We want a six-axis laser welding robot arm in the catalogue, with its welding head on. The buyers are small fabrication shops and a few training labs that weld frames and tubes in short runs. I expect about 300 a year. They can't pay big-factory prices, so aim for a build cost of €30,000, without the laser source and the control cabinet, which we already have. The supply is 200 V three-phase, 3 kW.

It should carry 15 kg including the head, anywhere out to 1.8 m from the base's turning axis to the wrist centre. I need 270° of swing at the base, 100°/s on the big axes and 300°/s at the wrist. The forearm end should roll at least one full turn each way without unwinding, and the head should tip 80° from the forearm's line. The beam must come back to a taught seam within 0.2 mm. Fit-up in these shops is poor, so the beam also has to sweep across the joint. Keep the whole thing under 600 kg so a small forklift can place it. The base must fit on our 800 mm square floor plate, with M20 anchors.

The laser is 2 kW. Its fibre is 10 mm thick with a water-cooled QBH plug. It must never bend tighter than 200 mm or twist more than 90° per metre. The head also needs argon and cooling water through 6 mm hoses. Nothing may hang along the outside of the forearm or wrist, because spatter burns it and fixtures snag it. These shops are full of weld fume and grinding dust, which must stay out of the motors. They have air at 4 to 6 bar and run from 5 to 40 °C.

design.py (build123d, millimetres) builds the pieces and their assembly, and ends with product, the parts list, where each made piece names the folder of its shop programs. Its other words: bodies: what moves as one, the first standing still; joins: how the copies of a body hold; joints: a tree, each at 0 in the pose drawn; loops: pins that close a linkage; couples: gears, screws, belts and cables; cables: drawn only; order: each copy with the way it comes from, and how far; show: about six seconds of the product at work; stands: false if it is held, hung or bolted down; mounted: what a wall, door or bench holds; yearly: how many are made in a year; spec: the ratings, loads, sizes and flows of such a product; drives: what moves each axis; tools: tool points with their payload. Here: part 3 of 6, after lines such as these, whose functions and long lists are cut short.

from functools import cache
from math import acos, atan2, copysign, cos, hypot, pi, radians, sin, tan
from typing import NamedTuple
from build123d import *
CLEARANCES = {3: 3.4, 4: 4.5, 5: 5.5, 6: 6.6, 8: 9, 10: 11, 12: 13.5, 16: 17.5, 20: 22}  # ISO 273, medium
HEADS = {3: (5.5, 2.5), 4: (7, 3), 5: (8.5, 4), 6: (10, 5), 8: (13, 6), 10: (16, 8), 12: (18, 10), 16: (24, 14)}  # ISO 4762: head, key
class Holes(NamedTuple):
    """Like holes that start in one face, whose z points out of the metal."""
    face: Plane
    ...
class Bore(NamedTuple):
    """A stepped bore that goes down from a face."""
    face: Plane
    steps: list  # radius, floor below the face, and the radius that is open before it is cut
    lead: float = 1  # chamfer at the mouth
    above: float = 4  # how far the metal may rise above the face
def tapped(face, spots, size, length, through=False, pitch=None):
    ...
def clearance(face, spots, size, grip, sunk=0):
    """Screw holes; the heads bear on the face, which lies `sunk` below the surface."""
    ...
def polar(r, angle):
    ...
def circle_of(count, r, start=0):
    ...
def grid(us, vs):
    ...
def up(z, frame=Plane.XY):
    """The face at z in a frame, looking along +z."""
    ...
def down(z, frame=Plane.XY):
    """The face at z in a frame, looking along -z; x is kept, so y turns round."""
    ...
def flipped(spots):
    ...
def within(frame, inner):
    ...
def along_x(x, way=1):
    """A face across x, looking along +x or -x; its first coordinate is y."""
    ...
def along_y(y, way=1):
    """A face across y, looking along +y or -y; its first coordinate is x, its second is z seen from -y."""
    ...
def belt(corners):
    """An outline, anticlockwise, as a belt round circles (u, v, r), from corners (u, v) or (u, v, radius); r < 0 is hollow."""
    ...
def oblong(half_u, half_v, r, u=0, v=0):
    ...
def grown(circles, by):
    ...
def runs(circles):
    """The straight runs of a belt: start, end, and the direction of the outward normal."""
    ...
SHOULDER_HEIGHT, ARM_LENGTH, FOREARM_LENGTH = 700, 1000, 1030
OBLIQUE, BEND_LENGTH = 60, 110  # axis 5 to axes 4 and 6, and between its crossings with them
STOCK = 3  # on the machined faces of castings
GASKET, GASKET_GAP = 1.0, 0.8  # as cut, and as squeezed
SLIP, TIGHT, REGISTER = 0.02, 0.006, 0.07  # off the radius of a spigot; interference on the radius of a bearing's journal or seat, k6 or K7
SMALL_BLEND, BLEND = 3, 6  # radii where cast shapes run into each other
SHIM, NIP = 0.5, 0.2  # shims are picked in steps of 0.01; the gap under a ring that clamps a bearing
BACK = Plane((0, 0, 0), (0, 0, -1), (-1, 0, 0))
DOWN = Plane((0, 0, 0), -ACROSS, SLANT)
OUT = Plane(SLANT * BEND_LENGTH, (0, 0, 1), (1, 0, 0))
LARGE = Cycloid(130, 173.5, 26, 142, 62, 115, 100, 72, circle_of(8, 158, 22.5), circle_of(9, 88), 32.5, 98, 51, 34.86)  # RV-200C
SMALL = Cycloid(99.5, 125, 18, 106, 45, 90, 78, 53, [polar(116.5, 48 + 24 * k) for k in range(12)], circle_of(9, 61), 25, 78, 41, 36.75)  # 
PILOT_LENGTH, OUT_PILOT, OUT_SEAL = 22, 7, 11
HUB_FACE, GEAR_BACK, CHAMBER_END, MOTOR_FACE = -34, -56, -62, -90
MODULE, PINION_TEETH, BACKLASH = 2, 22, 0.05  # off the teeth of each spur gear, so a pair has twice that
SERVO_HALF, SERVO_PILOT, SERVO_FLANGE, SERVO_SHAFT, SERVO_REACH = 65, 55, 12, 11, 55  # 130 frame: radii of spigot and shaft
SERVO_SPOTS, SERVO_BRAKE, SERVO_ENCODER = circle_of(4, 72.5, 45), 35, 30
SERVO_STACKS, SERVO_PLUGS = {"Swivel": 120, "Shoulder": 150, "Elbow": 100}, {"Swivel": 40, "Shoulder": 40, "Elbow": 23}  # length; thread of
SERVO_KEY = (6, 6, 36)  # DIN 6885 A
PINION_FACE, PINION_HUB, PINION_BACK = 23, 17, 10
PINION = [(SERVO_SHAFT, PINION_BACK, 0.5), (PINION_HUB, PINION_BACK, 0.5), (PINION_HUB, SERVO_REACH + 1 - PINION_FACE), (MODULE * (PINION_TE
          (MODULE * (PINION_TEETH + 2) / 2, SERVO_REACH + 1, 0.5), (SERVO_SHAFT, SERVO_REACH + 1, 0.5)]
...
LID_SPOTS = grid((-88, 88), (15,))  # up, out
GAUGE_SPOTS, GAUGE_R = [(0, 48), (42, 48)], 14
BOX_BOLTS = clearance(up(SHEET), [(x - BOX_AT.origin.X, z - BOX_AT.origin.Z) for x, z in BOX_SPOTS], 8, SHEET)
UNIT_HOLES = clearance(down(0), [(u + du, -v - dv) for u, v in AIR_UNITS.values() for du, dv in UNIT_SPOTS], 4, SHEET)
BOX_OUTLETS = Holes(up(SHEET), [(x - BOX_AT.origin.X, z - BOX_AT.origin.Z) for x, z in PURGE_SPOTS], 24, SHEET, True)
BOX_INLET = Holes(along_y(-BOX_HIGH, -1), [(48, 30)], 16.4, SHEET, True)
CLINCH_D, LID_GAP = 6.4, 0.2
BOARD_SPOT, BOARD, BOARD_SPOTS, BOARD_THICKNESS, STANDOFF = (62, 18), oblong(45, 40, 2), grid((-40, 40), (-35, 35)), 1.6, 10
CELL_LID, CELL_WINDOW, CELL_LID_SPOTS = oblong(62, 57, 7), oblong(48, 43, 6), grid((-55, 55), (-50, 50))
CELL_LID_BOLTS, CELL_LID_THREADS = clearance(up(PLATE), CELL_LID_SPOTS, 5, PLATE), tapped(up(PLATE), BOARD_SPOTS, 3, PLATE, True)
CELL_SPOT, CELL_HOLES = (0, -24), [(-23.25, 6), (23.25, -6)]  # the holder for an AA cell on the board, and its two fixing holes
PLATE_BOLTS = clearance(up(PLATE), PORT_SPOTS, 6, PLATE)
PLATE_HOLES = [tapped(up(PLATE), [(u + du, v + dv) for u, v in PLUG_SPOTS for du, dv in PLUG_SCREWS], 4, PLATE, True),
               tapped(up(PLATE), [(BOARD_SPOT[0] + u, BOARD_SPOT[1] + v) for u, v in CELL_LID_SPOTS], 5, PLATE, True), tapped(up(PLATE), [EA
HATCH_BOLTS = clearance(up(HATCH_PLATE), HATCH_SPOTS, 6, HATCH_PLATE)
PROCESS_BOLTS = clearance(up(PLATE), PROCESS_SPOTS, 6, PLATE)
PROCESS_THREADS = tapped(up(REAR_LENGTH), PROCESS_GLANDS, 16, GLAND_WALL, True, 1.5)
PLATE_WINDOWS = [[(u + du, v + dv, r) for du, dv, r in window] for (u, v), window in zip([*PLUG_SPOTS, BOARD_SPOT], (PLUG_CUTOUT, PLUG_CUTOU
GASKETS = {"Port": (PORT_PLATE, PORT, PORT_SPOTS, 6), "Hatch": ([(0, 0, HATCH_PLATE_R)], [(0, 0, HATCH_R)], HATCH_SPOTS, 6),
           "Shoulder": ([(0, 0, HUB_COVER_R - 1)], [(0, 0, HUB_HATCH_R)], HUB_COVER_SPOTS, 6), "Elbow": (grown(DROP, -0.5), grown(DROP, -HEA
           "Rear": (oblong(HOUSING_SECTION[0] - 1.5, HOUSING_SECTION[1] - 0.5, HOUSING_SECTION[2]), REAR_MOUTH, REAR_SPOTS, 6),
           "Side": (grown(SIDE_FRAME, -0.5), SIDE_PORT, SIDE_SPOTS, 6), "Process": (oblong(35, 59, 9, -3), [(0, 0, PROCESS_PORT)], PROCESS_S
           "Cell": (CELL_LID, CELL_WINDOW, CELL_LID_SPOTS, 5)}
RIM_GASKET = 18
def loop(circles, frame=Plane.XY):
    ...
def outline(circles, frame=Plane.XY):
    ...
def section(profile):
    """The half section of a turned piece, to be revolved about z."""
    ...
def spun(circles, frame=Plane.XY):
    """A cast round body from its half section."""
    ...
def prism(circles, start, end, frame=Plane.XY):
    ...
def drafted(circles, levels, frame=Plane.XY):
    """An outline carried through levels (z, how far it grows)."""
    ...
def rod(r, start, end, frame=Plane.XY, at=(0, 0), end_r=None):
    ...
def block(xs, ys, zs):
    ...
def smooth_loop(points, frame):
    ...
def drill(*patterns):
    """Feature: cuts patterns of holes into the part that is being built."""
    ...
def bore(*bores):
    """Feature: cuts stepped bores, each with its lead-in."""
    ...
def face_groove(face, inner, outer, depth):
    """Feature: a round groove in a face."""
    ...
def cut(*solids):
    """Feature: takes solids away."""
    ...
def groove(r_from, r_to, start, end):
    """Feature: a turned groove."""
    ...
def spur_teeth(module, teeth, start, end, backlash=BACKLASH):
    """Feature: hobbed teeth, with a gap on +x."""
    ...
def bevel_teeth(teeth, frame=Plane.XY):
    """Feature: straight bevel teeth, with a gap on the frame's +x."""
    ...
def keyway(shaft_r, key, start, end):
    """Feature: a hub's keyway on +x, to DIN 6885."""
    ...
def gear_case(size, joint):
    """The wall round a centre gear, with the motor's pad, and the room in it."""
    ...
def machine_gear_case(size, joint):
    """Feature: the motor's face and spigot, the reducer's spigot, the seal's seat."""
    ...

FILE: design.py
@cache
def pedestal_skin():
    with BuildPart() as skin:
        add(prism(LEG, LEG_IN, LEG_OUT, along_y(0, -1)))
        fillet([edge for edge in skin.faces().sort_by(Axis.Y)[0].edges() if edge.center().Z > 0 and edge.center().X > PEDESTAL_REAR], BLEND)
        cut(prism(LEG_RECESS, LEG_IN + LEG_WEB, LEG_OUT + 1, along_y(0, -1)))
        mirror(about=Plane.XZ)
        for wing in (prism(REAR_FOOT, -STOCK, FOOT - 1), prism(REAR_WING, PEDESTAL_REAR - STOCK, PEDESTAL_REAR + LEG_RIM - 1, along_x(0))):
            add([wing, wing.mirror(Plane.XZ)])
        add(block((PEDESTAL_REAR - STOCK, -48), (-LEG_IN, LEG_IN), (DUCT_LOW, DECK)))
        cut(prism(belt([(-330, DUCT_LOW - 1), (-40, DUCT_LOW - 1), (-40, DRUM_LOW + 4), (-270, DRUM_LOW + 4, 20)]), -LEG_IN, LEG_IN, along_y(0, -1)), rod(180, 300, DECK + 1))
        cut(prism(LEG_WINDOW, -LEG_OUT, LEG_OUT, along_y(0, -1)))
        add([spun(DRUM), (spun(SKIRT) & block((30, 200), (-LEG_IN - 5, LEG_IN + 5), (0, 300))) - prism(ARCH, 0, 220, along_x(0))])
        add(drafted(oblong(54, 16, 4), [(-4, 0.5), (STOCK, 0)], SWIVEL_STOP))
        add([rod(15, LEG_IN + LEG_WEB - 1, -BOX_PAD_Y, along_y(0, -1), spot, 13) for spot in BOX_SPOTS])
        fillet(skin.edges(Select.NEW), BLEND)
        x, half, z, high = MARK_LUG
        add(drafted(oblong(half, high, 3, 0, z), [(DRUM_R - 8, 0.6), (x, 0)], along_x(0)))
    return skin.part


@cache
def pedestal_room():
    with BuildPart() as room:
        add(spun(DRUM_ROOM))
        side = belt([(PEDESTAL_REAR + 18, DUCT_LOW + DUCT_WALL, 6), (-335, DUCT_LOW + DUCT_WALL, 10), (-276, DRUM_LOW + 17, 20), (-60, DRUM_LOW + 17), (-60, 304), (-195, 304, 6), (-195, DECK - 20, 6),
                     (-235, DECK - 20, 4), (-245, DECK - DUCT_WALL, 4), (PEDESTAL_REAR + 18, DECK - DUCT_WALL, 6)])
        add(prism(side, -LEG_IN + 1, LEG_IN - 1, along_y(0, -1)))
        cut(rod(9, -6, 2, EARTH_BOSS.face, EARTH_BOSS.spots[0], 8))
        add([prism(PORT, -20, STOCK, PORT_FACE), rod(HATCH_R, DRUM_LOW - STOCK, DRUM_LOW + 18), rod(LARGE.sleeve_r - 2, 295, CASE_Z - LARGE.out_face + STOCK)])
    return room.part


def make_pedestal():
    with BuildPart() as pedestal:
        add(pedestal_skin())
        cut(pedestal_room())
        cut(block((-500, 200), (-300, 300), (-10, 0)), block((PEDESTAL_REAR - 10, PEDESTAL_REAR), (-300, 300), (-10, 400)), rod(138, DRUM_LOW - 10, DRUM_LOW),
            prism(oblong(56, 17.5, 0), 0, 10, SWIVEL_STOP))
        bore(output_bore(LARGE, SWIVEL_OUT, OUT_PLATE))
        drill(ANCHOR_HOLES, FOOT_DOWELS, PEDESTAL_FIXING, PEDESTAL_BOLTS, HATCH_HOLES, PORT_HOLES, BOX_HOLES, PURGE_HOLE, *stop_holes(SWIVEL_STOP), drain_hole(SWIVEL_OUT), EARTH_BOSS, PEDESTAL_MARK)
    return pedestal.part


def bulb(wall=0):
    """The turret's body round the motors, lofted along the shoulder axis; with a wall, the room in it."""
    wires = []
    for k, (y, half, low, high, full) in enumerate(BULB):
        ahead, behind = BULB[min(k + 1, len(BULB) - 1)], BULB[max(k - 1, 0)]
        side, under = (wall * min(hypot(1, (ahead[i] - behind[i]) / (ahead[0] - behind[0])), 3) for i in (1, 2))
        middle, points = min(SHOULDER_HEIGHT, (low + high) / 2 + 20), []
        for turn in (2 * pi * j / 32 - pi / 2 for j in range(32)):
            c, s = cos(turn), sin(turn)
            r = (abs(c) ** full + abs(s) ** full) ** (-1 / full) if s < 0 else 1
            points.append(((half - side) * r * c, middle + r * s * (middle - low - under if s < 0 else high - middle - wall)))
        wires.append(smooth_loop(points, along_y(y + (wall if k == 0 else 6 * bool(wall) * (k == len(BULB) - 1)), -1)))
    return Solid.make_loft(wires)

def rim_loop(height, side=0, low=None, high=None, frame=Plane.XY):
    return smooth_loop([rim_point(2 * pi * k / 40 - pi / 2, side, side if low is None else low, side if high is None else high) for k in range(40)], frame.offset(height))


def pad(half_y, half_z, x_from, x_to, y, z):
    """A cast pad along x, with its draft."""
    return drafted(oblong(half_y, half_z, half_y - 1, y, z), sorted([(x_from, abs(x_to - x_from) / 40), (x_to, 0)]), along_x(0))


@cache
def turret_skin():
    with BuildPart() as skin:
        add(bulb())
        cut(rod(500, -2, 400, RIM_AT))
        add([Solid.extrude(Face(rim_loop(-RIM_BEAD, frame=RIM_AT)), RIM_AT.z_dir * (RIM_BEAD + STOCK))])
        add([pad(*HIGH_PAD[:2], 200, HIGH_PAD[2], y, z) for y, z in HIGH_PADS])
        fillet(skin.edges(Select.NEW), BLEND)
        add(spun(RING))
        add(spun(DRUM_FLANGE, SHOULDER))
        add([pad(*LOW_PAD[:2], way * 130, way * LOW_PAD[2], y, z) for y, z in LOW_PADS for way in (1, -1)])
        x_from, x_to, y_from, y_to, top = TOP_LUG
        add(prism(belt([(x_from, 905), (x_to, 905), (x_to, top + 1, 2), (0, top + 2), (x_from, top, 2)]), -y_to, -y_from, along_y(0, -1)))
        fillet(skin.edges(Select.NEW), SMALL_BLEND)
        add([prism(SWIVEL_DOG, DECK + 6, CASE_Z + 4), LOW_LUG_AT * prism(LOW_LUG, -y_to, -y_from, along_y(0, -1))])
        add(drafted(oblong(MARK_PAD[1], 14, 3, 0, CASE_Z + 16), [(MARK_PAD[0] - 14, 0.8), (MARK_PAD[0] + 12, 0)], along_x(0)))
        add([rod(19, -24, 0, vent, end_r=17) for vent in VENTS])
        add(prism(grown(MOTOR_NICHE, NICHE_WALL), -50, 0, motor_at(LARGE, SWIVEL)))
        with PolarLocations(0, SKIRT_RIBS, 180 / SKIRT_RIBS):
            add(prism(SKIRT_RIB, DECK + 6, CASE_Z + 1))
    return skin.part


@cache
def turret_room():
    with BuildPart() as room:
        add(bulb(TURRET_WALL))
        cut(rod(500, -18, 400, RIM_AT))
        add([Solid.extrude(Face(rim_loop(-40, RIM_LIP, RIM_LIP + 5, RIM_LIP + 11, RIM_AT)), RIM_AT.z_dir * (40 + STOCK))])
        add([spun(RING_ROOM), prism(MOTOR_NICHE, -50, 0, motor_at(LARGE, SWIVEL))])
        cut(rod(230, -28, 0, SHOULDER))
        cases = [gear_case(LARGE, joint) for joint in (SWIVEL, SHOULDER)]
        cut(*[rod(17, -44, -20, joint, spot) for joint in (SWIVEL, SHOULDER) for spot in LARGE.case_spots])
        cut(*[solid for wall, _ in cases for solid in wall])
        add([solid for _, chamber in cases for solid in chamber])
    return room.part


def make_turret():
    with BuildPart() as turret:
        add(turret_skin())
        cut(turret_room())
        cut(Solid.extrude(Face(rim_loop(0, -2, frame=RIM_AT)), RIM_AT.z_dir * 5), rod(175.5, 0, 10, SWIVEL), rod(230, 0, 10, SHOULDER), prism(BRACKET_FLAT, 0, 5, TURRET_BRACKET))
        for joint in (SWIVEL, SHOULDER):
            machine_gear_case(LARGE, joint)
        drill(*CASE_HOLES, *TURRET_FIXING, RIM_HOLES, *PAD_HOLES, HIGH_PAD_HOLES, *VENT_HOLES, MARK_HOLES, TURRET_MARK, bracket_holes(TURRET_BRACKET, 15))
    return turret.part


@cache
def dome_skin():
    with BuildPart() as skin:
        add(Solid.make_loft([rim_loop(-STOCK), rim_loop(DOME_FLANGE, 0.4)], ruled=True))
        add(Solid.make_loft([rim_loop(z + 2 * (z == 0), *insets) for z, *insets in DOME]))
        fillet(skin.edges(Select.NEW), SMALL_BLEND)
    return skin.part


@cache
def dome_room():
    rows = [(-STOCK - 1, 20, 20, 20)] + [(z - DOME_WALL * (k / 5) ** 0.7, *(inset + DOME_WALL for inset in insets)) for k, (z, *insets) in enumerate(DOME) if k]
    return Solid.make_loft([rim_loop(*row) for row in rows])


def make_dome():
    with BuildPart() as dome:
        add(dome_skin())
        cut(dome_room())
        cut(rod(400, -10, 0))
        drill(DOME_HOLES)
    return dome.part


def arm_section(z, half, outer, wall=0):
    corners = [(ARM_BEVEL - half, ARM_IN, 20), (half - ARM_BEVEL, ARM_IN, 20), (half, ARM_KNUCKLE, 12), (half - 5, outer, 24), (5 - half, outer, 24), (-half, ARM_KNUCKLE, 12)]
    return loop(grown(belt(corners), -wall), up(z))


def shoulder_dog():
    """It reaches from the hub over the turret's flange."""
    dog = drafted(DOG_SIDE, [(-DOG_OUT, -0.4), (-ARM_SPLIT, 0.8), (-DOG_IN, -0.5)], along_y(0, -1))
    return DOG_AT * dog - rod(DOG_GAP[0] + 1.5, DOG_IN - 1, DOG_GAP[1], along_y(0), end_r=DOG_GAP[0]) - rod(195, DOG_IN, DOG_OUT, along_y(0))


@cache
def lower_arm_skin():
    with BuildPart() as skin:
        add(Solid.make_loft([arm_section(*row) for row in ARM]))
        add(spun(HUB, SHOULDER_OUT))
        add(drafted(DROP, [(ELBOW_Y - STOCK - HEAD_OUT, 2), (ARM_SPLIT - HEAD_OUT, 3.5), (STOCK, 0)], HEAD_FACE))
        fillet(skin.edges(Select.NEW), BLEND)
        z, r, height = ARM_BOSS
        add(rod(r + 3, -2, height, along_y(ARM_IN, -1), (0, z), r - 1))
        fillet(skin.edges(Select.NEW), SMALL_BLEND)
        z, half, height = ARM_PAD
        add(drafted(oblong(20, half, 5, 100 + height, -z), [(ARM_SPLIT - 12, -0.5), (ARM_SPLIT, 0), (ARM_SPLIT + 145, -3)], along_y(0)))
        fillet(skin.edges(Select.NEW), SMALL_BLEND)
        z, half, height = ARM_LUG
        add(drafted(oblong(24, half, 8, -78 - height, -z), [(ARM_SPLIT - 14, -0.5), (ARM_SPLIT, 0), (ARM_SPLIT + 50, -2)], along_y(0)))
        z, half, length = ARM_TAG
        add(drafted(oblong(half, length, half - 1, 0, -z), [(430, 1), (450 + STOCK, 0)], along_y(0)))
        fillet(skin.edges(Select.NEW), BLEND)
        add(shoulder_dog())
    return skin.part


@cache
def lower_arm_room():
    with BuildPart() as room:
        add(Solid.make_loft([arm_section(z, half, outer, ARM_WALL) for z, half, outer in ARM]))
        cut(rod(HUB_RING[0], -40, 62, SHOULDER_OUT), block((-200, 200), (200, CASE_Y + 62), (0, HUB_RING[1])), rod(158, 0, LARGE.out_face + OUT_PLATE + 6, SHOULDER_OUT), block((-200, 200), (200, 500), (-10, 60)))
        add(spun(HUB_ROOM, SHOULDER_OUT))
        add(prism(grown(DROP, -HEAD_LIP), ELBOW_Y + HEAD_FLOOR - HEAD_OUT, STOCK, HEAD_FACE))
        cut(prism(grown(DROP, 1), ELBOW_Y - HEAD_OUT - 5, ELBOW_Y + HEAD_FLOOR - HEAD_OUT, HEAD_FACE), prism(grown(DROP, -2), -22, 0, HEAD_FACE) - prism(grown(DROP, -HEAD_LIP), -23, 1, HEAD_FACE))
        wall, chamber = gear_case(SMALL, ELBOW)
        cut(spun(ELBOW_CASE, ELBOW), *wall[1:])
        add(chamber + [spun(HUB_WELL, SHOULDER_OUT), rod(LARGE.sleeve_r - 2, 60, 110, SHOULDER_OUT)])
    return room.part


def make_lower_arm():
    with BuildPart() as arm:
        add(lower_arm_skin())
        cut(lower_arm_room())
        cut(rod(170, 0, 10, along_y(HUB_OUT)), prism(grown(DROP, 5), 0, 10, HEAD_FACE), rod(207, 0, 10, along_y(ELBOW_Y, -1)), block((-250, 250), (ELBOW_Y - 10, ELBOW_Y), (ARM_LENGTH - 250, ARM_LENGTH + 200)),
            prism(oblong(15, 30, 0, 0, -ARM_TAG[0]), 0, 5, along_y(450)), block((ARM_GATE[0], 150), (ELBOW_Y, ARM_GATE[1]), (ARM_PAD[0] - 30, ARM_PAD[0] + 30)),
            block((ARM_SEAT[0], 150), (ARM_SEAT[1], HUB_OUT), (ARM_PAD[0] - 30, ARM_PAD[0] + 30)))
        bore(output_bore(LARGE, SHOULDER_OUT, OUT_PLATE))
        machine_gear_case(SMALL, ELBOW)
        drill(ARM_BOLTS, ELBOW_BOLTS, HUB_HOLES, HEAD_HOLES, ARM_TAG_HOLES, ARM_PAD_HOLE, *stop_holes(ELBOW_STOP), drain_hole(SHOULDER_OUT), *ARM_POSTS, *ARM_MARKS, *DOG_HOLES)
    return arm.part


@cache
def shoulder_cover_skin():
    return spun(HUB_COVER)


@cache
def shoulder_cover_room():
    return spun(HUB_COVER_ROOM)


def make_shoulder_cover():
    with BuildPart() as cover:
        add(shoulder_cover_skin())
        cut(shoulder_cover_room())
        cut(rod(200, -10, 0))
        drill(HUB_COVER_HOLES)
    return cover.part


def cup(levels, edge):
    """A drafted cup's outside or inside through outlines (z, belt), with its top edge rounded."""
    solid = Solid.make_loft([loop(circles, up(z)) for z, circles in levels], ruled=True)
    return solid.fillet(edge, solid.faces().sort_by(Axis.Z)[-1].edges())


@cache
def elbow_cover_skin():
    with BuildPart() as skin:
        add(drafted(DROP, [(-STOCK, 0), (ELBOW_COVER_FLANGE, -0.4)]))
        add(cup([(2, grown(DROP, -16)), (ELBOW_COVER_HEIGHT, grown(DROP, -21))], 12))
        fillet(skin.edges(Select.NEW), SMALL_BLEND)
    return skin.part


@cache
def elbow_cover_room():
    return cup([(-STOCK - 1, grown(DROP, -16 - COVER_WALL + 1)), (ELBOW_COVER_HEIGHT - COVER_WALL, grown(DROP, -21 - COVER_WALL + 0.5))], 7)


def make_elbow_cover():
    with BuildPart() as cover:
        add(elbow_cover_skin())
        cut(elbow_cover_room())
        cut(rod(300, -10, 0))
        drill(ELBOW_COVER_HOLES)
    return cover.part


def ridged(half_u, half_v, r, along_u):
    """A rounded oblong whose sides lean in by their draft from the parting, which crosses the sides that run along u, or else along v."""
    a, b = (0, half_u / 45) if along_u else (half_v / 45, 0)
    corners = [(half_u - a, b - half_v, r), (half_u, 0), (half_u - a, half_v - b, r), (0, half_v), (a - half_u, half_v - b, r), (-half_u, 0), (a - half_u, b - half_v, r), (0, -half_v)]
    return belt([corner for k, corner in enumerate(corners) if k % 4 != (1 if along_u else 3)])


@cache
def elbow_housing_skin():
    back = along_y(ELBOW_HUB_BACK, -1)
    with BuildPart() as hub:
        add(spun(ELBOW_HUB, ELBOW_OUT))
        add(prism(ELBOW_NECK, -40, 20, back))
        fillet(hub.edges(Select.NEW), NECK_BLEND)
    with BuildPart() as skin:
        add(prism(ridged(*HOUSING_SECTION, False), HOUSING_REAR - STOCK, HOUSING_FRONT + STOCK, along_x(0)))
        add(prism(ELBOW_NECK, -6, 40, back))
        fillet(skin.edges(Select.NEW), BLEND)
        add(hub.part)
        r, start, span, width = ELBOW_DOG
        add(Solid.revolve(outline(belt([(140, 5), (r, 5, 3), (r, 4 + width, 3), (140, 4 + width)]), Plane.XZ), span, Axis.Z).moved(ELBOW_OUT.location * Rot(0, 0, start)))
        half, wide, top = TOP_PAD
        add([drafted(oblong(half, wide, 8, (HOUSING_REAR + HOUSING_FRONT) / 2), levels) for levels in ([(145, 1), (top + STOCK, 0)], [(-top, 0), (-145, 1)])])
        fillet(skin.edges(Select.NEW), BLEND)
    return skin.part


@cache
def elbow_housing_room():
    with BuildPart() as room:
        add(prism(HOUSING_ROOM, HOUSING_REAR - STOCK, GEARHEAD_X + 4, along_x(0)))
        cut(*[prism(grown(GEARHEAD_PAD, 0.5), -2, 5, within(along_x(GEARHEAD_X), Pos(*spot))) for spot in SHAFT_SPOTS.values()])
        add([spun(ELBOW_HUB_ROOM, ELBOW_OUT), rod(SMALL.sleeve_r - 2, SMALL.out_face - STOCK, 90, ELBOW_OUT), prism(ELBOW_WINDOW, -150, -90, along_y(0, -1))])
        cut(prism(oblong(10, 14, 8, 0, -4), -70, 0, ELBOW_DRAIN_AT), rod(11, -3, 3, HOUSING_POST.face, HOUSING_POST.spots[0]))
    return room.part


def make_elbow_housing():
    with BuildPart() as housing:
        add(elbow_housing_skin())
        cut(elbow_housing_room())
        cut(prism(oblong(111, 160, 0), 0, 5, along_x(HOUSING_REAR, -1)), prism(oblong(111, 160, 0), 0, 5, along_x(HOUSING_FRONT)), rod(150, 0, 5, up(TOP_PAD[2]), (79, 0)) & block((0, 200), (-60, 60), (0, 200)),
            *[prism(grown(GEARHEAD_PAD, 1.5), -3, 0, within(along_x(GEARHEAD_X), Pos(*spot))) for spot in SHAFT_SPOTS.values()])
        cut(rod(ELBOW_WELL[0], 30, ELBOW_WELL[1], ELBOW_OUT))
        bore(output_bore(SMALL, ELBOW_OUT, HUB_PLATE), CONDUIT_SEAT, *[Bore(within(along_x(GEARHEAD_X, -1), Pos(y, -z)), [(GEARHEAD_PILOT, -MOTOR_WALL - 4, 0)], 0.5, 1) for y, z in SHAFT_SPOTS.values()])
        drill(HOUSING_BOLTS, HOUSING_HOLES, HOUSING_DOWELS, REAR_HOLES, GEARHEAD_HOLES, TOP_PAD_HOLES, EXHAUST_HOLE, *ELBOW_DRAIN, HOUSING_POST, HOUSING_MARK, LINE_PASSAGES)
    return housing.part


@cache
def rear_cover_skin():
    with BuildPart() as skin:
        add(drafted(oblong(HOUSING_SECTION[0] - 1, *HOUSING_SECTION[1:]), [(-STOCK, 0), (REAR_FLANGE, -0.5)]))
        add(cup([(z, oblong(*sizes)) for z, *sizes in REAR_COVER], REAR_EDGE))
        fillet(skin.edges(Select.NEW), SMALL_BLEND)
    return skin.part


@cache
def rear_cover_room():
    rows = [(z - COVER_WALL * (z == REAR_LENGTH), grown(oblong(*sizes), -COVER_WALL)) for z, *sizes in REAR_COVER[1:]]
    with BuildPart() as room:
        add(cup([(-STOCK - 1, REAR_MOUTH), *rows], REAR_EDGE - COVER_WALL))
        cut(drafted(GLAND_PAD, [(REAR_LENGTH - GLAND_WALL, 0), (REAR_LENGTH, 0.4)]))
    return room.part


def make_rear_cover():
    with BuildPart() as cover:
        add(rear_cover_skin())
        cut(rear_cover_room())
        cut(rod(300, -10, 0))
        drill(REAR_COVER_HOLES, FIBRE_HOLE, PROCESS_THREADS)
    return cover.part


def forearm_beam(start, end, wall=0):
    return Solid.make_loft([loop(ridged(FOREARM_HALF - wall, forearm_height(x) + 1 - wall, FOREARM_CORNER - wall, True), along_x(x)) for x in (start, end)], ruled=True)


@cache
def forearm_skin():
    with BuildPart() as skin:
        add(forearm_beam(HOUSING_FRONT, FOREARM_FRONT + STOCK))
        add(prism(ridged(HOUSING_SECTION[0] - 2, *HOUSING_SECTION[1:], True), HOUSING_FRONT - STOCK, HOUSING_FRONT + FOREARM_FLANGE, along_x(0)))
        fillet(skin.edges(Select.NEW), BLEND)
        add([rod(r + 3, FOREARM_HALF - 2, FOREARM_HALF + SIDE_BOSS, along_y(0, -1), (x, 0), r - 2) for x, r in SIDE_BOSSES])
        for frame, shape in ((SIDE_FACE, SIDE_FRAME), (PROCESS_FACE, oblong(36, 60, 10, -3))):
            add(drafted(shape, [(-9, 0.6), (STOCK, 0)], frame))
            fillet(skin.edges(Select.NEW), SMALL_BLEND)
        add([drafted(oblong(11, 7, 5, x, way * (forearm_height(x) - 3)), [(-10, -0.5), (0, 0), (62, -1.5)], along_y(0)) for x in EDGE_PADS for way in (1, -1)])
        add([rod(BOSS_R + 1, -27, 0, BOSS_HOLES.face, spot, BOSS_R) for spot in BOSS_HOLES.spots])
    return skin.part


@cache
def forearm_room():
    with BuildPart() as room:
        add(forearm_beam(HOUSING_FRONT - STOCK, FOREARM_FRONT - FRONT_WALL, FOREARM_WALL))
        cut(*[rod(SHAFT_BOSS, FOREARM_FRONT - SHAFT_SEAT, FOREARM_FRONT, along_x(0), spot) for spot in SHAFT_SPOTS.values()])
        cut(prism(SIDE_FRAME, -17, 0, SIDE_FACE), prism(oblong(36, 60, 10, -3), -17, 0, PROCESS_FACE))
        add([rod(LINER_R, FOREARM_FRONT - SHAFT_SEAT, FOREARM_FRONT + STOCK, along_x(0)), prism(SIDE_PORT, -25, STOCK, SIDE_FACE), rod(PROCESS_PORT, -25, STOCK, PROCESS_FACE)])
    return room.part


def shaft_seats():
    steps = [(CARTRIDGE_COLLAR[0] + 0.3, -CARTRIDGE_COLLAR[1], 0), (CARTRIDGE_R, -SHAFT_SEAT - 1, 0)]
    return [Bore(within(along_x(FOREARM_FRONT), Pos(*spot)), steps, 0.5, 1) for spot in SEAT_SPOTS]


def make_forearm():
    with BuildPart() as forearm:
        add(forearm_skin())
        cut(forearm_room())
        cut(rod(300, 0, 10, along_x(HOUSING_FRONT, -1)), rod(300, 0, 10, along_x(FOREARM_FRONT)), block((HOUSING_FRONT + FOREARM_FLANGE + 1, FOREARM_FRONT), (SIDE_Y, SIDE_Y + 5), (-100, 100)))
        cut(*[prism(oblong(120, 15, 0, 0, way * (BOLT_LEDGE + 15)), 0, 5, FOREARM_BOLTS.face) for way in (1, -1)])
        bore(*shaft_seats(), SUPPORT_BORE)
        bore(*[Bore(up(-CARTRIDGE_COLLAR[1], seat.face), [(CARTRIDGE_R, -2, 0)], RING_LEAD, 0) for seat in shaft_seats()])
        drill(FOREARM_BOLTS, FOREARM_DOWELS, FOREARM_NOSE, FOREARM_NOSE_DOWELS, SIDE_HOLES, PROCESS_HOLES, STUD_HOLES, BOSS_HOLES, TORQUE_HOLE, *CARTRIDGE_LOCKS)
    return forearm.part


@cache
def side_cover_skin():
    with BuildPart() as skin:
        add(cup([(-STOCK, SIDE_FRAME), (SIDE_COVER_HEIGHT, grown(SIDE_FRAME, -1))], 3))
        add(drafted(oblong(196, 34, 12), [(-9, -3), (0, 0)]))
        cut(drafted(oblong(190, 26, 20), [(-2, -12), (SIDE_COVER_HEIGHT + 1, 8)]))
    return skin.part


def make_side_cover():
    with BuildPart() as cover:
        add(side_cover_skin())
        cut(prism(grown(SIDE_FRAME, 5), -STOCK - 1, 0) - prism(oblong(199, 37, 15), -5, 1))
        drill(SIDE_COVER_HOLES)
    return cover.part


@cache
def wrist_housing_skin():
    return Solid.make_loft([loop(oblong(*sizes), along_x(x)) for x, *sizes in NOSE], ruled=True)


@cache
def wrist_housing_room():
    return spun(NOSE_ROOM, along_x(0))

def make_wrist_housing():
    with BuildPart() as housing:
        add(wrist_housing_skin())
        cut(wrist_housing_room())
        cut(rod(200, 0, 10, along_x(0, -1)), rod(200, 0, 10, along_x(NOSE_BACK - SEAM)))
        cut(*[prism([(y, z, NOSE_NOTCH), (1.2 * y, 1.2 * z, NOSE_NOTCH)], 0, NOSE_BACK, NOSE_BOLTS.face) for y, z in NOSE_SPOTS])
        bore(*NOSE_BORES)
        drill(*NOSE_WELLS, NOSE_BOLTS, NOSE_DOWEL_HOLES, NOSE_HOLES, NOSE_GREASE, NOSE_MARK)
    return housing.part


def bent(slices, origin=(0, 0, 0)):
    """A body lofted through oval slices that fan round a bend."""
    wires = []
    for top, bottom, half in slices:
        top, bottom = Vector(top[0], 0, top[1]), Vector(bottom[0], 0, bottom[1])
        frame = Plane((top + bottom) / 2 + Vector(origin), bottom - top, (bottom - top).cross(Vector(0, 1, 0)))
        wires.append(smooth_loop([((top - bottom).length / 2 * cos(2 * pi * k / 20), half * sin(2 * pi * k / 20)) for k in range(20)], frame))
    return Solid.make_loft(wires)


@cache
def roll_body_skin():
    with BuildPart() as skin:
        add(bent(ROLL_BODY))
        add(spun(ROLL_RIM, DOWN))
        fillet(skin.edges(Select.NEW), BLEND)
    return skin.part


@cache
def roll_body_room():
    with BuildPart() as room:
        add(bent(ROLL_ROOM))
        add(rod(COLLAR_BORE - STOCK, 56, COLLAR + STOCK + 20, BACK))
        add(rod(BODY_BEARING + LAND, 42, RIM_FACE + STOCK + 20, DOWN))
    return room.part


def make_roll_body():
    with BuildPart() as body:
        add(roll_body_skin())
        cut(roll_body_room())
        cut(rod(92, COLLAR, COLLAR + 10, BACK), rod(100, RIM_FACE, RIM_FACE + 10, DOWN))
        bore(*ROLL_BORES)
        face_groove(*RIM_GROOVE)
        drill(*ROLL_BODY_HOLES)
    return body.part


@cache
def bend_body_skin():
    with BuildPart() as skin:
        add(bent(BEND_BODY, OUT.origin))
        add(spun(BEND_SPIGOT, DOWN))
    return skin.part


@cache
def bend_body_room():
    with BuildPart() as room:
        add(Solid.make_sphere(54.5, within(OUT, Rot(90, 0, 0))))
        add(rod(52.5, 25, BEND_LENGTH, DOWN))
        add(spun(belt([(0, 0), (52, 0), (52, 40), (47.5, 44), (47.5, NOSE_FACE + 25), (0, NOSE_FACE + 25)]), OUT))
    return room.part


def make_bend_body():
    with BuildPart() as body:
        add(bend_body_skin())
        cut(bend_body_room())
        turned_away = [(0, 40), (90, 40), (90, BEND_SHOULDER), (BODY_BEARING + TIGHT, BEND_SHOULDER), (BODY_BEARING + TIGHT, HUB_SEAT, 0.5), (0, HUB_SEAT)]
        cut(Solid.revolve(section(turned_away), 360, Axis.Z).moved(DOWN.location), rod(66, NOSE_FACE, NOSE_FACE + 10, OUT))
        bore(*BEND_BORES)
        drill(*BEND_BODY_HOLES, BEND_DRAIN, BEND_MARK)
    return body.part

# ---------------------------------------------------------------- turned pieces and gears


def centre_gear(size):
    with BuildPart() as gear:
        revolve(section(centre_gear_profile(size)), Axis.Z)
        drill(centre_gear_holes(size))
        spur_teeth(MODULE, size.gear_teeth, GEAR_BACK, HUB_FACE - 2)
    return gear.part


def make_centre_gear():
    return centre_gear(LARGE)


def make_elbow_gear():
    return centre_gear(SMALL)


def make_motor_pinion():
    with BuildPart() as pinion:
        revolve(section(PINION), Axis.Z)
        keyway(SERVO_SHAFT, SERVO_KEY, PINION_BACK, SERVO_REACH + 1)
        spur_teeth(MODULE, PINION_TEETH, SERVO_REACH + 1 - PINION_FACE, SERVO_REACH + 1)
    return pinion.part


def turned(profile, *holes):
    """A piece that is one revolved profile and its holes."""
    with BuildPart() as piece:
        revolve(section(profile), Axis.Z)
        drill(*holes)
    return piece.part


def make_pinion_washer():
    return turned(PINION_WASHER)


def make_cable_sleeve():
    return turned(sleeve_profile(LARGE))


def make_elbow_sleeve():
    return turned(sleeve_profile(SMALL))


def make_hose_post():
    with BuildPart() as post:
        revolve(section(POST), Axis.Z)
        groove(*POST_RELIEF)
        drill(POST_HOLE)
    return post.part


def make_roll_retainer():
    return turned(ROLL_RETAINER, ROLL_RETAINER_HOLES)


def make_roll_sleeve():
    return turned(ROLL_SLEEVE, COLLAR_HOLES, *TUBE_HOLES["Roll"], COLLAR_MARK)


def make_sleeve_ring():
    return turned(SLEEVE_RING)


def make_support_sleeve():
    return turned(SUPPORT_SLEEVE)


def make_wear_ring():
    return turned(WEAR_RING)


def guide_leg(name):
    with BuildPart() as leg:
        revolve(section(guide_profile(name)), Axis.Z)
        for sizes in guide_grooves(name):
            groove(*sizes)
        split(bisect_by=MITRE)
        cut(rod(RIDGE_R, -1, RIDGE_LENGTH, MITRE, RIDGE_SPOT))
    return leg.part


def make_cable_guide():
    return guide_leg("Cable")


def make_idler_guide():
    return guide_leg("Idler")


def make_bend_tube():
    return turned(BEND_TUBE, BELL_HOLES, *TUBE_HOLES["Bend"])


def make_bend_spacer():
    return turned(BEND_SPACER)


def ring_gear(name):
    with BuildPart() as gear:
        revolve(section(ring_gear_profile(name)), Axis.Z)
        drill(*GEAR_HOLES[name])
        spur_teeth(RING_MODULE, RING_TEETH, RING_Z[name], RING_Z[name] + RING_FACE, RING_BACKLASH)
    return gear.part


def make_roll_gear():
    return ring_gear("Roll")


def make_bend_gear():
    return ring_gear("Bend")


def make_twist_gear():
    return ring_gear("Twist")


def make_union_carrier():
    return turned(UNION_CARRIER, *CARRIER_HOLES, UNION_BOLTS)


def make_bend_bevel():
    with BuildPart() as gear:
        revolve(section(BEND_BEVEL), Axis.Z)
        drill(BEVEL_HOLES)
        bevel_teeth(BEND_TEETH)
    return gear.part


def make_twist_tube():
    with BuildPart() as tube:
        revolve(section(TWIST_TUBE), Axis.Z)
        groove(*hub_groove(BELL_FACE))
        drill(*TUBE_HOLES["Twist"])
        bevel_teeth(TWIST_TEETH, TOOTH_FIRST)
    return tube.part


def make_twist_idler():
    with BuildPart() as idler:
        revolve(section(IDLER), Axis.Z)
        groove(*hub_groove(HUB_SEAT))
        bevel_teeth(TWIST_TEETH)
        bevel_teeth(TWIST_TEETH, down(BEND_LENGTH))
    return idler.part


def make_flange_gear():
    with BuildPart() as gear:
        revolve(section(FLANGE_GEAR), Axis.Z)
        drill(*FLANGE_GEAR_HOLES)
        bevel_teeth(TWIST_TEETH, TOOTH_FIRST)
    return gear.part


def make_bend_ring():
    return turned(BEND_RING, BEND_RING_HOLES, BEND_RING_MARK)


def make_flange_ring():
    return turned(FLANGE_RING, FLANGE_RING_HOLES, FLANGE_RING_MARK)


def make_tool_flange():
    return turned(TOOL_FLANGE, *TOOL_FLANGE_HOLES, FLANGE_MARK)


def cross_hole(z, r):
    return Holes(along_y(-r - 1, -1), [(0, z)], PIN_D, 2 * r + 2, True)


def pinion_shaft(name):
    keyseat = TAIL.location * key_solid(GEARHEAD_KEY, GEARHEAD_SHAFT, GEARHEAD_REACH)
    with BuildPart() as shaft:
        revolve(section(pinion_shaft_profile(name)), Axis.Z)
        cut(keyseat)
        spur_teeth(RING_MODULE, SHAFT_TEETH, *pinion_span(name), RING_BACKLASH)
    return shaft.part


def make_roll_pinion():
    return pinion_shaft("Roll")


def make_bend_pinion():
    return pinion_shaft("Bend")


def make_twist_pinion():
    return pinion_shaft("Twist")


def make_shaft_cartridge():
    wide, deep = CARTRIDGE_SLOT
    with BuildPart() as cartridge:
        revolve(section(CARTRIDGE), Axis.Z)
        groove(*CARTRIDGE_GROOVE)
        bore(*CARTRIDGE_BORES)
        cut(block((-CARTRIDGE_R, CARTRIDGE_R), (-wide / 2, wide / 2), (CARTRIDGE_END, CARTRIDGE_END + deep)))
    return cartridge.part


def make_fibre_conduit():
    with BuildPart() as tube:
        with BuildSketch():
            Circle(CONDUIT_R)
            Circle(CONDUIT_R - CONDUIT_WALL, mode=Mode.SUBTRACT)
        extrude(amount=CONDUIT_LENGTH)
    return tube.part


def make_drive_tube():
    with BuildPart() as tube:
        with BuildSketch():
            Circle(TUBE_R)
            Circle(TUBE_R - TUBE_WALL, mode=Mode.SUBTRACT)
        extrude(amount=TUBE_TO - TUBE_FROM)
        drill(cross_hole(COUPLING_PIN, TUBE_R), cross_hole(TUBE_TO - TUBE_FROM - COUPLING_PIN, TUBE_R))
    return tube.part


def make_shaft_coupling():
    with BuildPart() as coupling:
        revolve(section(COUPLING), Axis.Z)
        keyway(GEARHEAD_SHAFT, GEARHEAD_KEY, COUPLING[0][1], 0)
        drill(cross_hole(COUPLING_PIN, COUPLING_R), CLAMP_HOLES, CLAMP_THREADS)
        cut(block((-COUPLING_R, 0), (-SLIT / 2, SLIT / 2), (COUPLING[0][1], COUPLING[2][1])))
    return coupling.part


def make_stop_block():
    with BuildPart() as stop:
        extrude(outline(STOP_BLOCK), STOP_HEIGHT)
        drill(STOP_BOLTS, STOP_SEAT, *STOP_ENDS)
    return stop.part


# ---------------------------------------------------------------- welding head


def slab(circles, half, edge):
    """Feature: a side view, as thick as twice `half`, with both rims bevelled."""
    add(prism(circles, -half, half, along_y(0, -1)))
    for way in (1, -1):
        rim = Solid.make_loft([loop(mitred(circles, by), along_y(way * y, -1)) for y, by in ((half - edge - 1, -1), (half + 0.2, edge + 0.2))], ruled=True)
        cut(prism(mitred(circles, -3), *sorted((-way * (half - edge), -way * (half + 0.1))), along_y(0, -1)) - rim)


def mitred(circles, by):
    """An outline drawn in, whose sharp corners stay sharp."""
    lines, inner = runs(circles), []
    for (u, v, r), (*_, before), (*_, after) in zip(circles, lines[-1:] + lines, lines):
        shift = by / (1 + cos(after - before))
        inner.append((u, v, r - by) if r else (u - shift * (cos(before) + cos(after)), v - shift * (sin(before) + sin(after)), 0))
    return inner


def make_head_adapter():
    return turned(ADAPTER_PROFILE, *ADAPTER_HOLES)


def make_head_grip():
    with BuildPart() as grip:
        add(prism(GRIP_SIDE, -GRIP_HALF, GRIP_HALF, along_y(0, -1)))
        chamfer(grip.edges().filter_by(Axis.X), EDGE_BREAK)
        cut(prism(GRIP_POCKET, -GRIP_HIGH, GRIP_FLOOR))
        cut(prism(grown(LINE_CLAMP, LINE_PLAY), 0, LINE_FLANGE, LINE_CLAMP_AT), prism(grown(LINE_JAW, LINE_PLAY), 0, LINE_HEIGHT + 2, LINE_CLAMP_AT))
        drill(GRIP_BORE, *GRIP_HOLES, COLLIMATOR_LOCK, *GRIP_PINS, GRIP_PORT, TIE_HOLE, LINE_THREADS)
    return grip.part


def make_line_clamp():
    with BuildPart() as clamp:
        extrude(outline(LINE_CLAMP), LINE_FLANGE)
        extrude(outline(LINE_JAW), LINE_HEIGHT)
        chamfer(clamp.faces().sort_by(Axis.Z)[-1].edges(), 0.5)
        cut(rod(GRIP_BORE.d / 2, -20, 20, along_x(0), LINE_SADDLE))
        drill(LINE_BOLTS)
    return clamp.part


def make_head_rail():
    with BuildPart() as rail:
        add(prism(RAIL, -RAIL_HALF, RAIL_HALF, along_y(0, -1)))
        cut(prism(RAIL_POCKET, -RAIL_DEPTH, 0))
        drill(RAIL_HOLES, RAIL_PORT)
    return rail.part

def make_head_elbow():
    with BuildPart() as elbow:
        slab(ELBOW_BLOCK, BLOCK_HALF, 2)
        cut(prism(MIRROR_ROOM, -MIRROR_DEPTH, 0, SADDLE))
        drill(*ELBOW_BLOCK_HOLES, *ELBOW_BLOCK_PINS, WATER_PORTS, WATER_CROSS, ELBOW_PORT)
    return elbow.part


def make_head_hood():
    with BuildPart() as hood:
        slab(HOOD, HOOD_HALF, 2)
        drill(*HOOD_HOLES)
    return hood.part


def make_head_barrel():
    with BuildPart() as barrel:
        add(prism(BARREL, BARREL_LOW, BLOCK_LOW))
        cut(prism(SLOT, BARREL_LOW, SLOT_TOP))
        drill(*BARREL_HOLES)
    return barrel.part


def make_window_drawer():
    with BuildPart() as tray:
        add(prism(TRAY, SLOT_TOP - TRAY_HEIGHT, SLOT_TOP))
        chamfer(tray.faces().sort_by(Axis.Z)[-1].edges(), TRAY_EDGE)
        face_groove(*WINDOW_GROOVE)
        drill(*TRAY_HOLES)
    return tray.part


def make_window_block():
    with BuildPart() as drawer:
        add(prism(DRAWER, DRAWER_LOW, BARREL_LOW))
        drill(*DRAWER_HOLES, GAS_DROP, GAS_CROSS)
        cut(rod(BEAM_R, BARREL_LOW - RAMP, BARREL_LOW, end_r=BEAM_R + RAMP_RUN))
        cut(prism(belt([(-BLOCK_HALF, BARREL_LOW - RAMP), (RAMP_RUN - BLOCK_HALF, BARREL_LOW), (-BLOCK_HALF, BARREL_LOW)]), -60, 60, along_x(0)))
    return drawer.part


def make_nozzle_collar():
    with BuildPart() as collar:
        revolve(section(HEAD_COLLAR), Axis.Z)
        groove(*COLLAR_RELIEF)
        drill(COLLAR_THREAD)
    return collar.part


def make_nozzle_nut():
    with BuildPart() as nut:
        revolve(section(NOZZLE_NUT), Axis.Z)
        drill(NUT_THREAD)
        cut(*[block(sorted((way * NUT_FLATS, way * 30)), (-30, 30), (-NUT_LENGTH, 0)) for way in (1, -1)])
    return nut.part


def make_nozzle():
    with BuildPart() as nozzle:
        revolve(section(NOZZLE), Axis.Z)
        groove(*NOZZLE_RELIEF)
        cut(prism(NOTCH, -20, 20, along_y(0, -1)))
    return nozzle.part


# ---------------------------------------------------------------- sheet, plates and gaskets


def channel(half, depth, span, frame):
    """A sheet folded to a U: its back lies on the frame's u axis, its legs rise along v, and it runs from -span to span."""
    corners = [(-half, depth), (-half, 0, BEND_R + SHEET), (half, 0, BEND_R + SHEET), (half, depth), (half - SHEET, depth), (half - SHEET, SHEET, BEND_R), (SHEET - half, SHEET, BEND_R), (SHEET - half, depth)]
    return prism(belt(corners), -span, span, frame)


def make_air_box():
    with BuildPart() as box:
        add(channel(BOX_HIGH, BOX_DEPTH - SHEET - 0.5, BOX_WALL_HALF, along_x(0)))
        add(channel(BOX_HALF - SHEET - LID_GAP, BOX_FLANGE, BOX_FLANGE_HALF, along_y(0, -1)))
        drill(BOX_BOLTS, UNIT_HOLES, BOX_OUTLETS, BOX_INLET)
        drill(Holes(along_x(BOX_HALF), LID_SPOTS, CLINCH_D, 2 * BOX_HALF, True))
    return box.part


def make_air_box_lid():
    with BuildPart() as lid:
        add(channel(BOX_HALF, BOX_DEPTH, BOX_HIGH, Plane((0, 0, BOX_DEPTH), (1, 0, 0), (0, 1, 0))))
        drill(Holes(up(BOX_DEPTH), GAUGE_SPOTS, 2 * GAUGE_R + 0.4, SHEET, True), Holes(along_x(BOX_HALF), LID_SPOTS, CLEARANCES[5], 2 * BOX_HALF, True))
    return lid.part


def flat(thickness, outer, windows, *holes):
    """A piece cut from sheet: an outline, its windows and its holes."""
    with BuildPart() as piece:
        extrude(as_face(outer), thickness, dir=(0, 0, 1))
        for window in windows:
            extrude(as_face(window), thickness, dir=(0, 0, 1), mode=Mode.SUBTRACT)
        drill(*holes)
    return piece.part


def as_face(shape):
    """A belt, a single circle (u, v, r) or a wire, as a face."""
    if isinstance(shape, Wire):
        return Face(shape)
    return outline(shape) if len(shape) > 1 else Face(Wire.make_circle(shape[0][2], Plane((*shape[0][:2], 0))))


def make_connector_plate():
    return flat(PLATE, PORT_PLATE, PLATE_WINDOWS, PLATE_BOLTS, *PLATE_HOLES)


def make_cell_lid():
    return flat(PLATE, CELL_LID, [], CELL_LID_BOLTS, CELL_LID_THREADS)


def make_mark_plate():
    return flat(MARK_SHEET, MARK_PLATE, [], MARK_BOLTS)


def make_harness_bracket():
    t, face = BRACKET_SHEET, -CLIP_LUG / 2
    side = belt([(face - t, BRACKET_TOP), (face - t, 0, 2 * t), (BRACKET_FOOT, 0), (BRACKET_FOOT, t), (face, t, t), (face, BRACKET_TOP)])
    with BuildPart() as bracket:
        add(prism(side, -BRACKET_REACH - BRACKET_HALF, 0, along_y(0, -1)))
        add(prism(belt(BRACKET_FRONT), face - t, BRACKET_FOOT, along_x(0)), mode=Mode.INTERSECT)
        drill(BRACKET_BOLTS, BRACKET_THREAD)
    return bracket.part


def make_hatch():
    return flat(HATCH_PLATE, [(0, 0, HATCH_PLATE_R)], [], HATCH_BOLTS)


def make_process_plate():
    return flat(PLATE, PROCESS_PLATE, [], PROCESS_BOLTS)


def gasket(name):
    outer, inner, spots, size = GASKETS[name]
    return flat(GASKET, outer, [inner], clearance(up(GASKET), spots, size, GASKET))


def make_port_gasket():
    return gasket("Port")


def make_hatch_gasket():
    return gasket("Hatch")


def make_dome_gasket():
    return flat(GASKET, rim_loop(0, 1), [rim_loop(0, RIM_GASKET)], clearance(up(GASKET), RIM_SPOTS, 5, GASKET))


def make_shoulder_gasket():
    return gasket("Shoulder")


def make_elbow_gasket():
    return gasket("Elbow")


def make_rear_gasket():
    return gasket("Rear")


def make_side_gasket():
    return gasket("Side")


def make_process_gasket():
    return gasket("Process")


def make_cell_gasket():
    return gasket("Cell")


def shim(name):
    inner, outer = SHIMS[name]
    return flat(SHIM, [(0, 0, outer)], [[(0, 0, inner)]], *[SHIM_HOLES] * (name == "Bevel"))


def make_bevel_shim():
    return shim("Bevel")


def make_twist_shim():
    return shim("Twist")


def make_flange_shim():
    return shim("Flange")


def make_hub_shim():
    return shim("Hub")


def make_encoder_board():
    return flat(BOARD_THICKNESS, BOARD, [], Holes(up(BOARD_THICKNESS), BOARD_SPOTS, 3.2, BOARD_THICKNESS, True),
                Holes(up(BOARD_THICKNESS), [(CELL_SPOT[0] + u, CELL_SPOT[1] + v) for u, v in CELL_HOLES], 2.6, BOARD_THICKNESS, True))


# ---------------------------------------------------------------- standard parts and bought units, to their catalogue sizes

PLAY = 0.02  # in the bearings of a unit
HUB_RIB, CASE_RIB, OUT_THREAD, OUT_SUNK = 13, 10, 35, 12
SOCKET, WRIST_PLUG, SIGNAL_PLUG = 10, 17, 12  # height of a socket; threads of the round plugs
SERVO_BODY, SERVO_JOURNAL, SERVO_IRON = 63, 14, 34
WRIST_JOURNAL, WRIST_IRON = 6, 16
GLAND_THREAD, GLAND_HEIGHT, GAUGE_DEPTH, UNIT_PORT, UNIT_HALF = 8, 25, 24, 18, 20
COLLIMATOR_LENGTH, FITTING_HEIGHT, HOSE_PUSH, HOSE_CLIP = 120, 14, 10, 5  # a hose is pushed 10 over its barb, and clipped at its end
FERRULE, FIBRE_PLUG, NIPPLES, NIPPLE_END = (7.75, 54), 90, grid((-4, 4), (-10,)), 58  # QBH: radius and length of the ferrule; the rest of the plug, and its water nipples
BAYONET_PIN, BAYONET_REACH, BAYONET_DEPTH, BAYONET_TURN = 1.5, 10, 8, 30  # radius of its two pins, how far out and how deep they lie, and the turn that locks them
INSERT_DEPTH, HOUSING_FOOT, LUG, LOCK_WASHER = 12, 4, 1, 1


def regular(count, across, start, end, frame=Plane.XY):
    """A prism with a flat on +x."""
    return prism([(*spot, 0) for spot in circle_of(count, across / 2 / cos(pi / count), 180 / count)], start, end, frame)


def socket_head(profile, key, top, depth):
    with BuildPart() as part:
        revolve(section(profile), Axis.Z)
        cut(regular(6, key, top - depth, top))
    return part.part


@cache
def cap_screw(size, length):
    head, key = HEADS[size]
    return socket_head([(0, -length), (size / 2, -length, size / 10), (size / 2, 0), (head / 2, 0), (head / 2, size, size / 12), (0, size)], key, size, size / 2)


def make_lid_screw():
    return socket_head([(0, -8), (2.5, -8, 0.6), (2.5, 0), (4.75, 0), (4.75, 0.4), (4.3, 1.1), (3.2, 2.1), (1.9, 2.75), (0, 2.75)], 3, 2.75, 2)


def set_screw(size, length):
    return socket_head([(0, -length), (size / 2, -length, size / 7), (size / 2, 0, 0.4), (0, 0)], size / 2, 0, 3)


def make_vent_plug():
    return socket_head([(0, -14), (10, -14, 1), (10, 0), (12.5, 0), (12.5, 4, 0.5), (0, 4)], 10, 4, 7.5)


def make_exhaust_valve():
    return socket_head([(5, -12), (8, -12, 1), (8, 0), (11, 0), (11, 5, 0.5), (5, 5)], 10.2, 5, 4)


def make_clinch_nut():
    return turned([(2.5, -0.9), (CLINCH_D / 2, -0.9), (CLINCH_D / 2, 0), (4.35, 0), (4.35, 2), (2.5, 2)])


@cache
def dowel(d, length):
    return turned([(0, 0), (d / 2, 0, d / 12), (d / 2, length, d / 12), (0, length)])


def spring_pin(d, length):
    return turned([(0.3 * d, -length / 2), (d / 2, -length / 2, d / 10), (d / 2, length / 2, d / 10), (0.3 * d, length / 2)])


def key_solid(key, shaft_r, end):
    """A parallel key on +x of a shaft that ends at z = end."""
    wide, high, length = key
    with BuildPart() as part:
        with BuildSketch(along_x(shaft_r - high / 2 - 0.5)):
            with Locations((0, end - 3 - length / 2)):
                SlotOverall(length, wide, rotation=90)
        extrude(amount=high)
    return part.part


def retaining_ring(inner, outer):
    with BuildPart() as ring:
        revolve(section([(inner, 0), (outer, 0), (outer, CLIP), (inner, CLIP)]), Axis.Z)
        cut(block((0, outer + 1), (-5, 5), (0, CLIP)))
    return ring.part


def lip_seal(shaft_r, height, width):
    rim = shaft_r + height
    return turned([(rim, 0, 0.3), (rim, width), (rim - 1.2, width), (rim - 1.2, 1.2), (shaft_r + 1.6, 1.2), (shaft_r + 1.6, width - 1), (shaft_r - 0.2, width - 2), (shaft_r + 0.6, 0)])


def output_seal(size):
    return lip_seal(size.out_r, size.seal_r - size.out_r, OUT_SEAL)


def roller_ring(r, outer, height=THIN, width=THIN):
    """A ring of a crossed-roller bearing; the rollers count with the inner ring."""
    middle, half, tip = r + height / 2, width / 2, r + height / 2 + 0.3 * width
    if outer:
        return turned([(r + height, 0, 0.3), (r + height, width, 0.3), (middle + 0.5, width), (middle + 0.5, half + tip - middle - 0.5 + PLAY), (tip + PLAY, half), (middle + 0.5, half - tip + middle + 0.5 - PLAY), (middle + 0.5, 0)])
    return turned([(r, width, 0.3), (r, 0, 0.3), (middle - 0.5, 0), (middle - 0.5, half - tip + middle - 0.5), (tip, half), (middle - 0.5, half + tip - middle + 0.5), (middle - 0.5, width)])


def ball_ring(sizes, outer):
    """A ring of a ball bearing; the balls count with the outer ring."""
    bore_r, outer_r, width = sizes
    race_r = bore_r + 0.32 * (outer_r - bore_r)
    return turned([(outer_r, 0, 0.3), (outer_r, width, 0.3), (race_r + PLAY, width), (race_r + PLAY, 0)] if outer else [(bore_r, width, 0.3), (bore_r, 0, 0.3), (race_r, 0), (race_r, width)])


def make_needle_bearing():
    bore_r, outer_r, width = NEEDLE_BEARING
    return turned([(bore_r + NEEDLE_PLAY, 0, 0.3), (outer_r, 0, 0.3), (outer_r, width, 0.3), (bore_r + NEEDLE_PLAY, width, 0.3)])


def reducer_case(size):
    """The pin ring with the outer races: through holes on the large size, tapped holes on the small one."""
    inner, rib, seat = size.out_r + 1, size.out_r + CASE_RIB + PLAY, size.body_end - OUT_SEAL
    return turned([(inner, -PILOT_LENGTH), (size.pilot_r - SLIP, -PILOT_LENGTH, 1), (size.pilot_r - SLIP, 0), (size.flange_r, 0, 1), (size.flange_r, size.flange, 1), (size.body_r, size.flange),
                   (size.body_r, size.body_end, 1), (size.seal_r, size.body_end, 0.5), (size.seal_r, seat), (inner, seat), (inner, size.flange + PLAY), (rib, size.flange + PLAY), (rib, -PLAY), (inner, -PLAY)],
                  case_holes(size))


def case_holes(size):
    return clearance(up(size.flange), size.case_spots, 16, size.flange) if size is LARGE else tapped(down(0), size.case_spots, 10, size.flange, True)


def reducer_output(size):
    """The carrier with the cranks and the two discs: tapped on the large size, bolted through on the small one."""
    r, hub, rib = size.out_r - SLIP, size.sleeve_r + 9.5, size.sleeve_r + HUB_RIB + PLAY
    return turned([(hub, -PILOT_LENGTH), (r, -PILOT_LENGTH), (r, 0), (size.out_r + CASE_RIB, 0), (size.out_r + CASE_RIB, size.flange), (r, size.flange), (r, size.out_face, 1),
                   (size.sleeve_r + 1, size.out_face, 0.5), (size.sleeve_r + 1, size.flange + PLAY), (rib, size.flange + PLAY), (rib, -PLAY), (hub, -PLAY)], output_holes(size),
                  Holes(up(size.out_face), [drain_spot(size)], 8, size.out_face + PILOT_LENGTH, True))


def output_holes(size):
    if size is LARGE:
        return tapped(up(size.out_face), size.out_spots, 16, OUT_THREAD)
    return clearance(down(OUT_SUNK - PILOT_LENGTH), flipped(size.out_spots), 12, size.out_face + PILOT_LENGTH - OUT_SUNK, sunk=OUT_SUNK)


def reducer_input(size):
    inner, spigot, rim = size.sleeve_r + 1, size.sleeve_r + 9 - SLIP, size.gear_screw_r + 8
    return turned([(inner, HUB_FACE - 8, 0.5), (spigot, HUB_FACE - 8, 0.5), (spigot, HUB_FACE), (rim, HUB_FACE), (rim, HUB_FACE + 10), (spigot, HUB_FACE + 10), (spigot, 0),
                   (size.sleeve_r + HUB_RIB, 0), (size.sleeve_r + HUB_RIB, size.flange), (inner, size.flange)], input_holes(size))


def input_holes(size):
    return tapped(down(HUB_FACE), circle_of(6, size.gear_screw_r), 6, 10, True)


def rotor_profile(journal, iron, stack, tail, nose, play=0):
    """A rotor from its tail in the encoder to its nose; z = 0 is the front of the stator. With play, the room for it."""
    r, core, ends = journal + play, iron + 25 * play, (14 - stack - play, play - 18)
    return [(0, -stack - tail - 25 * play), (r, -stack - tail - 25 * play), (r, ends[0]), (core, ends[0]), (core, ends[1]), (r, ends[1]), (r, nose), (0, nose)]


def socket_at(half, z, turn=0):
    """On the flat of a motor that looks along -x; the plug's lead leaves along the frame's x."""
    return Plane((-half, 0, z), (0, *polar(1, turn)), (-1, 0, 0))


def socket(size, frame):
    """Feature: the socket of a round plug, with its keyway."""
    add(rod(size / 2, -1, SOCKET, frame))
    cut(rod(size / 2 - 2, 3, SOCKET, frame), block((size / 2 - 3, size / 2 - 1), (-1, 1), (3, SOCKET)).moved(frame.location))


def plug_outlet(size):
    """Where the lead leaves an angled plug."""
    return Vector(size + 4, 0, SOCKET + size / 2)


def plug(size):
    r, outlet = size / 2 + 2, plug_outlet(size)
    with BuildPart() as part:
        revolve(section([(size / 2, 2), (r, 2, 0.5), (r, outlet.Z + size / 3 + 2, 1.5), (0, outlet.Z + size / 3 + 2), (0, SOCKET), (size / 2, SOCKET)]), Axis.Z)
        add(rod(size / 3, 0, outlet.X, along_x(0), (0, outlet.Z)))
    return part.part


def power_socket(name, turn=0):
    return socket_at(SERVO_BODY, SERVO_PLUGS[name] - SERVO_STACKS[name] - 7, turn)


def servo_stator(name):
    stack = SERVO_STACKS[name]
    with BuildPart() as stator:
        add([prism(oblong(SERVO_HALF, SERVO_HALF, 14), -SERVO_FLANGE, 0), regular(8, 2 * SERVO_BODY, -stack, -SERVO_FLANGE)])
        revolve(section([(0, 0), (SERVO_PILOT - SLIP, 0), (SERVO_PILOT - SLIP, 5, 0.7), (0, 5)]), Axis.Z)
        revolve(section(rotor_profile(SERVO_JOURNAL, SERVO_IRON, stack, 1, 6, PLAY)), Axis.Z, mode=Mode.SUBTRACT)
        drill(SERVO_BOLTS)
        socket(SERVO_PLUGS[name], power_socket(name))
    return stator.part


SERVO_BOLTS, SERVO_END = clearance(down(-SERVO_FLANGE), SERVO_SPOTS, 8, SERVO_FLANGE), tapped(up(SERVO_REACH), [(0, 0)], 8, 19)


def servo_rotor(stack):
    with BuildPart() as rotor:
        revolve(section(rotor_profile(SERVO_JOURNAL, SERVO_IRON, stack, SERVO_BRAKE + 10, PINION_BACK)), Axis.Z)
        revolve(section([(0, PINION_BACK), (SERVO_SHAFT, PINION_BACK), (SERVO_SHAFT, SERVO_REACH, 1), (0, SERVO_REACH)]), Axis.Z)
        cut(key_solid(SERVO_KEY, SERVO_SHAFT, SERVO_REACH))
        drill(SERVO_END)
    return rotor.part


def brake(half, journal, length):
    with BuildPart() as part:
        add(regular(8, 2 * half, -length, 0))
        cut(rod(journal + 0.5, -length, 0))
    return part.part


def encoder(half, journal, length):
    with BuildPart() as part:
        add(regular(8, 2 * half, -length, 0))
        chamfer(part.faces().sort_by(Axis.Z)[0].edges(), 3)
        cut(rod(journal + 0.5, -11, 0))
        socket(SIGNAL_PLUG, socket_at(half, -length / 2))
    return part.part


def make_wrist_stator():
    with BuildPart() as stator:
        add(regular(8, 2 * WRIST_HALF, -WRIST_STACK, 0))
        revolve(section(rotor_profile(WRIST_JOURNAL, WRIST_IRON, WRIST_STACK, 1, 1, PLAY)), Axis.Z, mode=Mode.SUBTRACT)
        socket(WRIST_PLUG, socket_at(WRIST_HALF, WRIST_PLUG - WRIST_STACK))
    return stator.part


def make_wrist_rotor():
    return turned(rotor_profile(WRIST_JOURNAL, WRIST_IRON, WRIST_STACK, WRIST_BRAKE + 10, GEARHEAD_LENGTH / 2 - 1))


GEARHEAD_BOLTS = clearance(down(-GEARHEAD_FLANGE), GEARHEAD_SPOTS, 5, GEARHEAD_FLANGE)
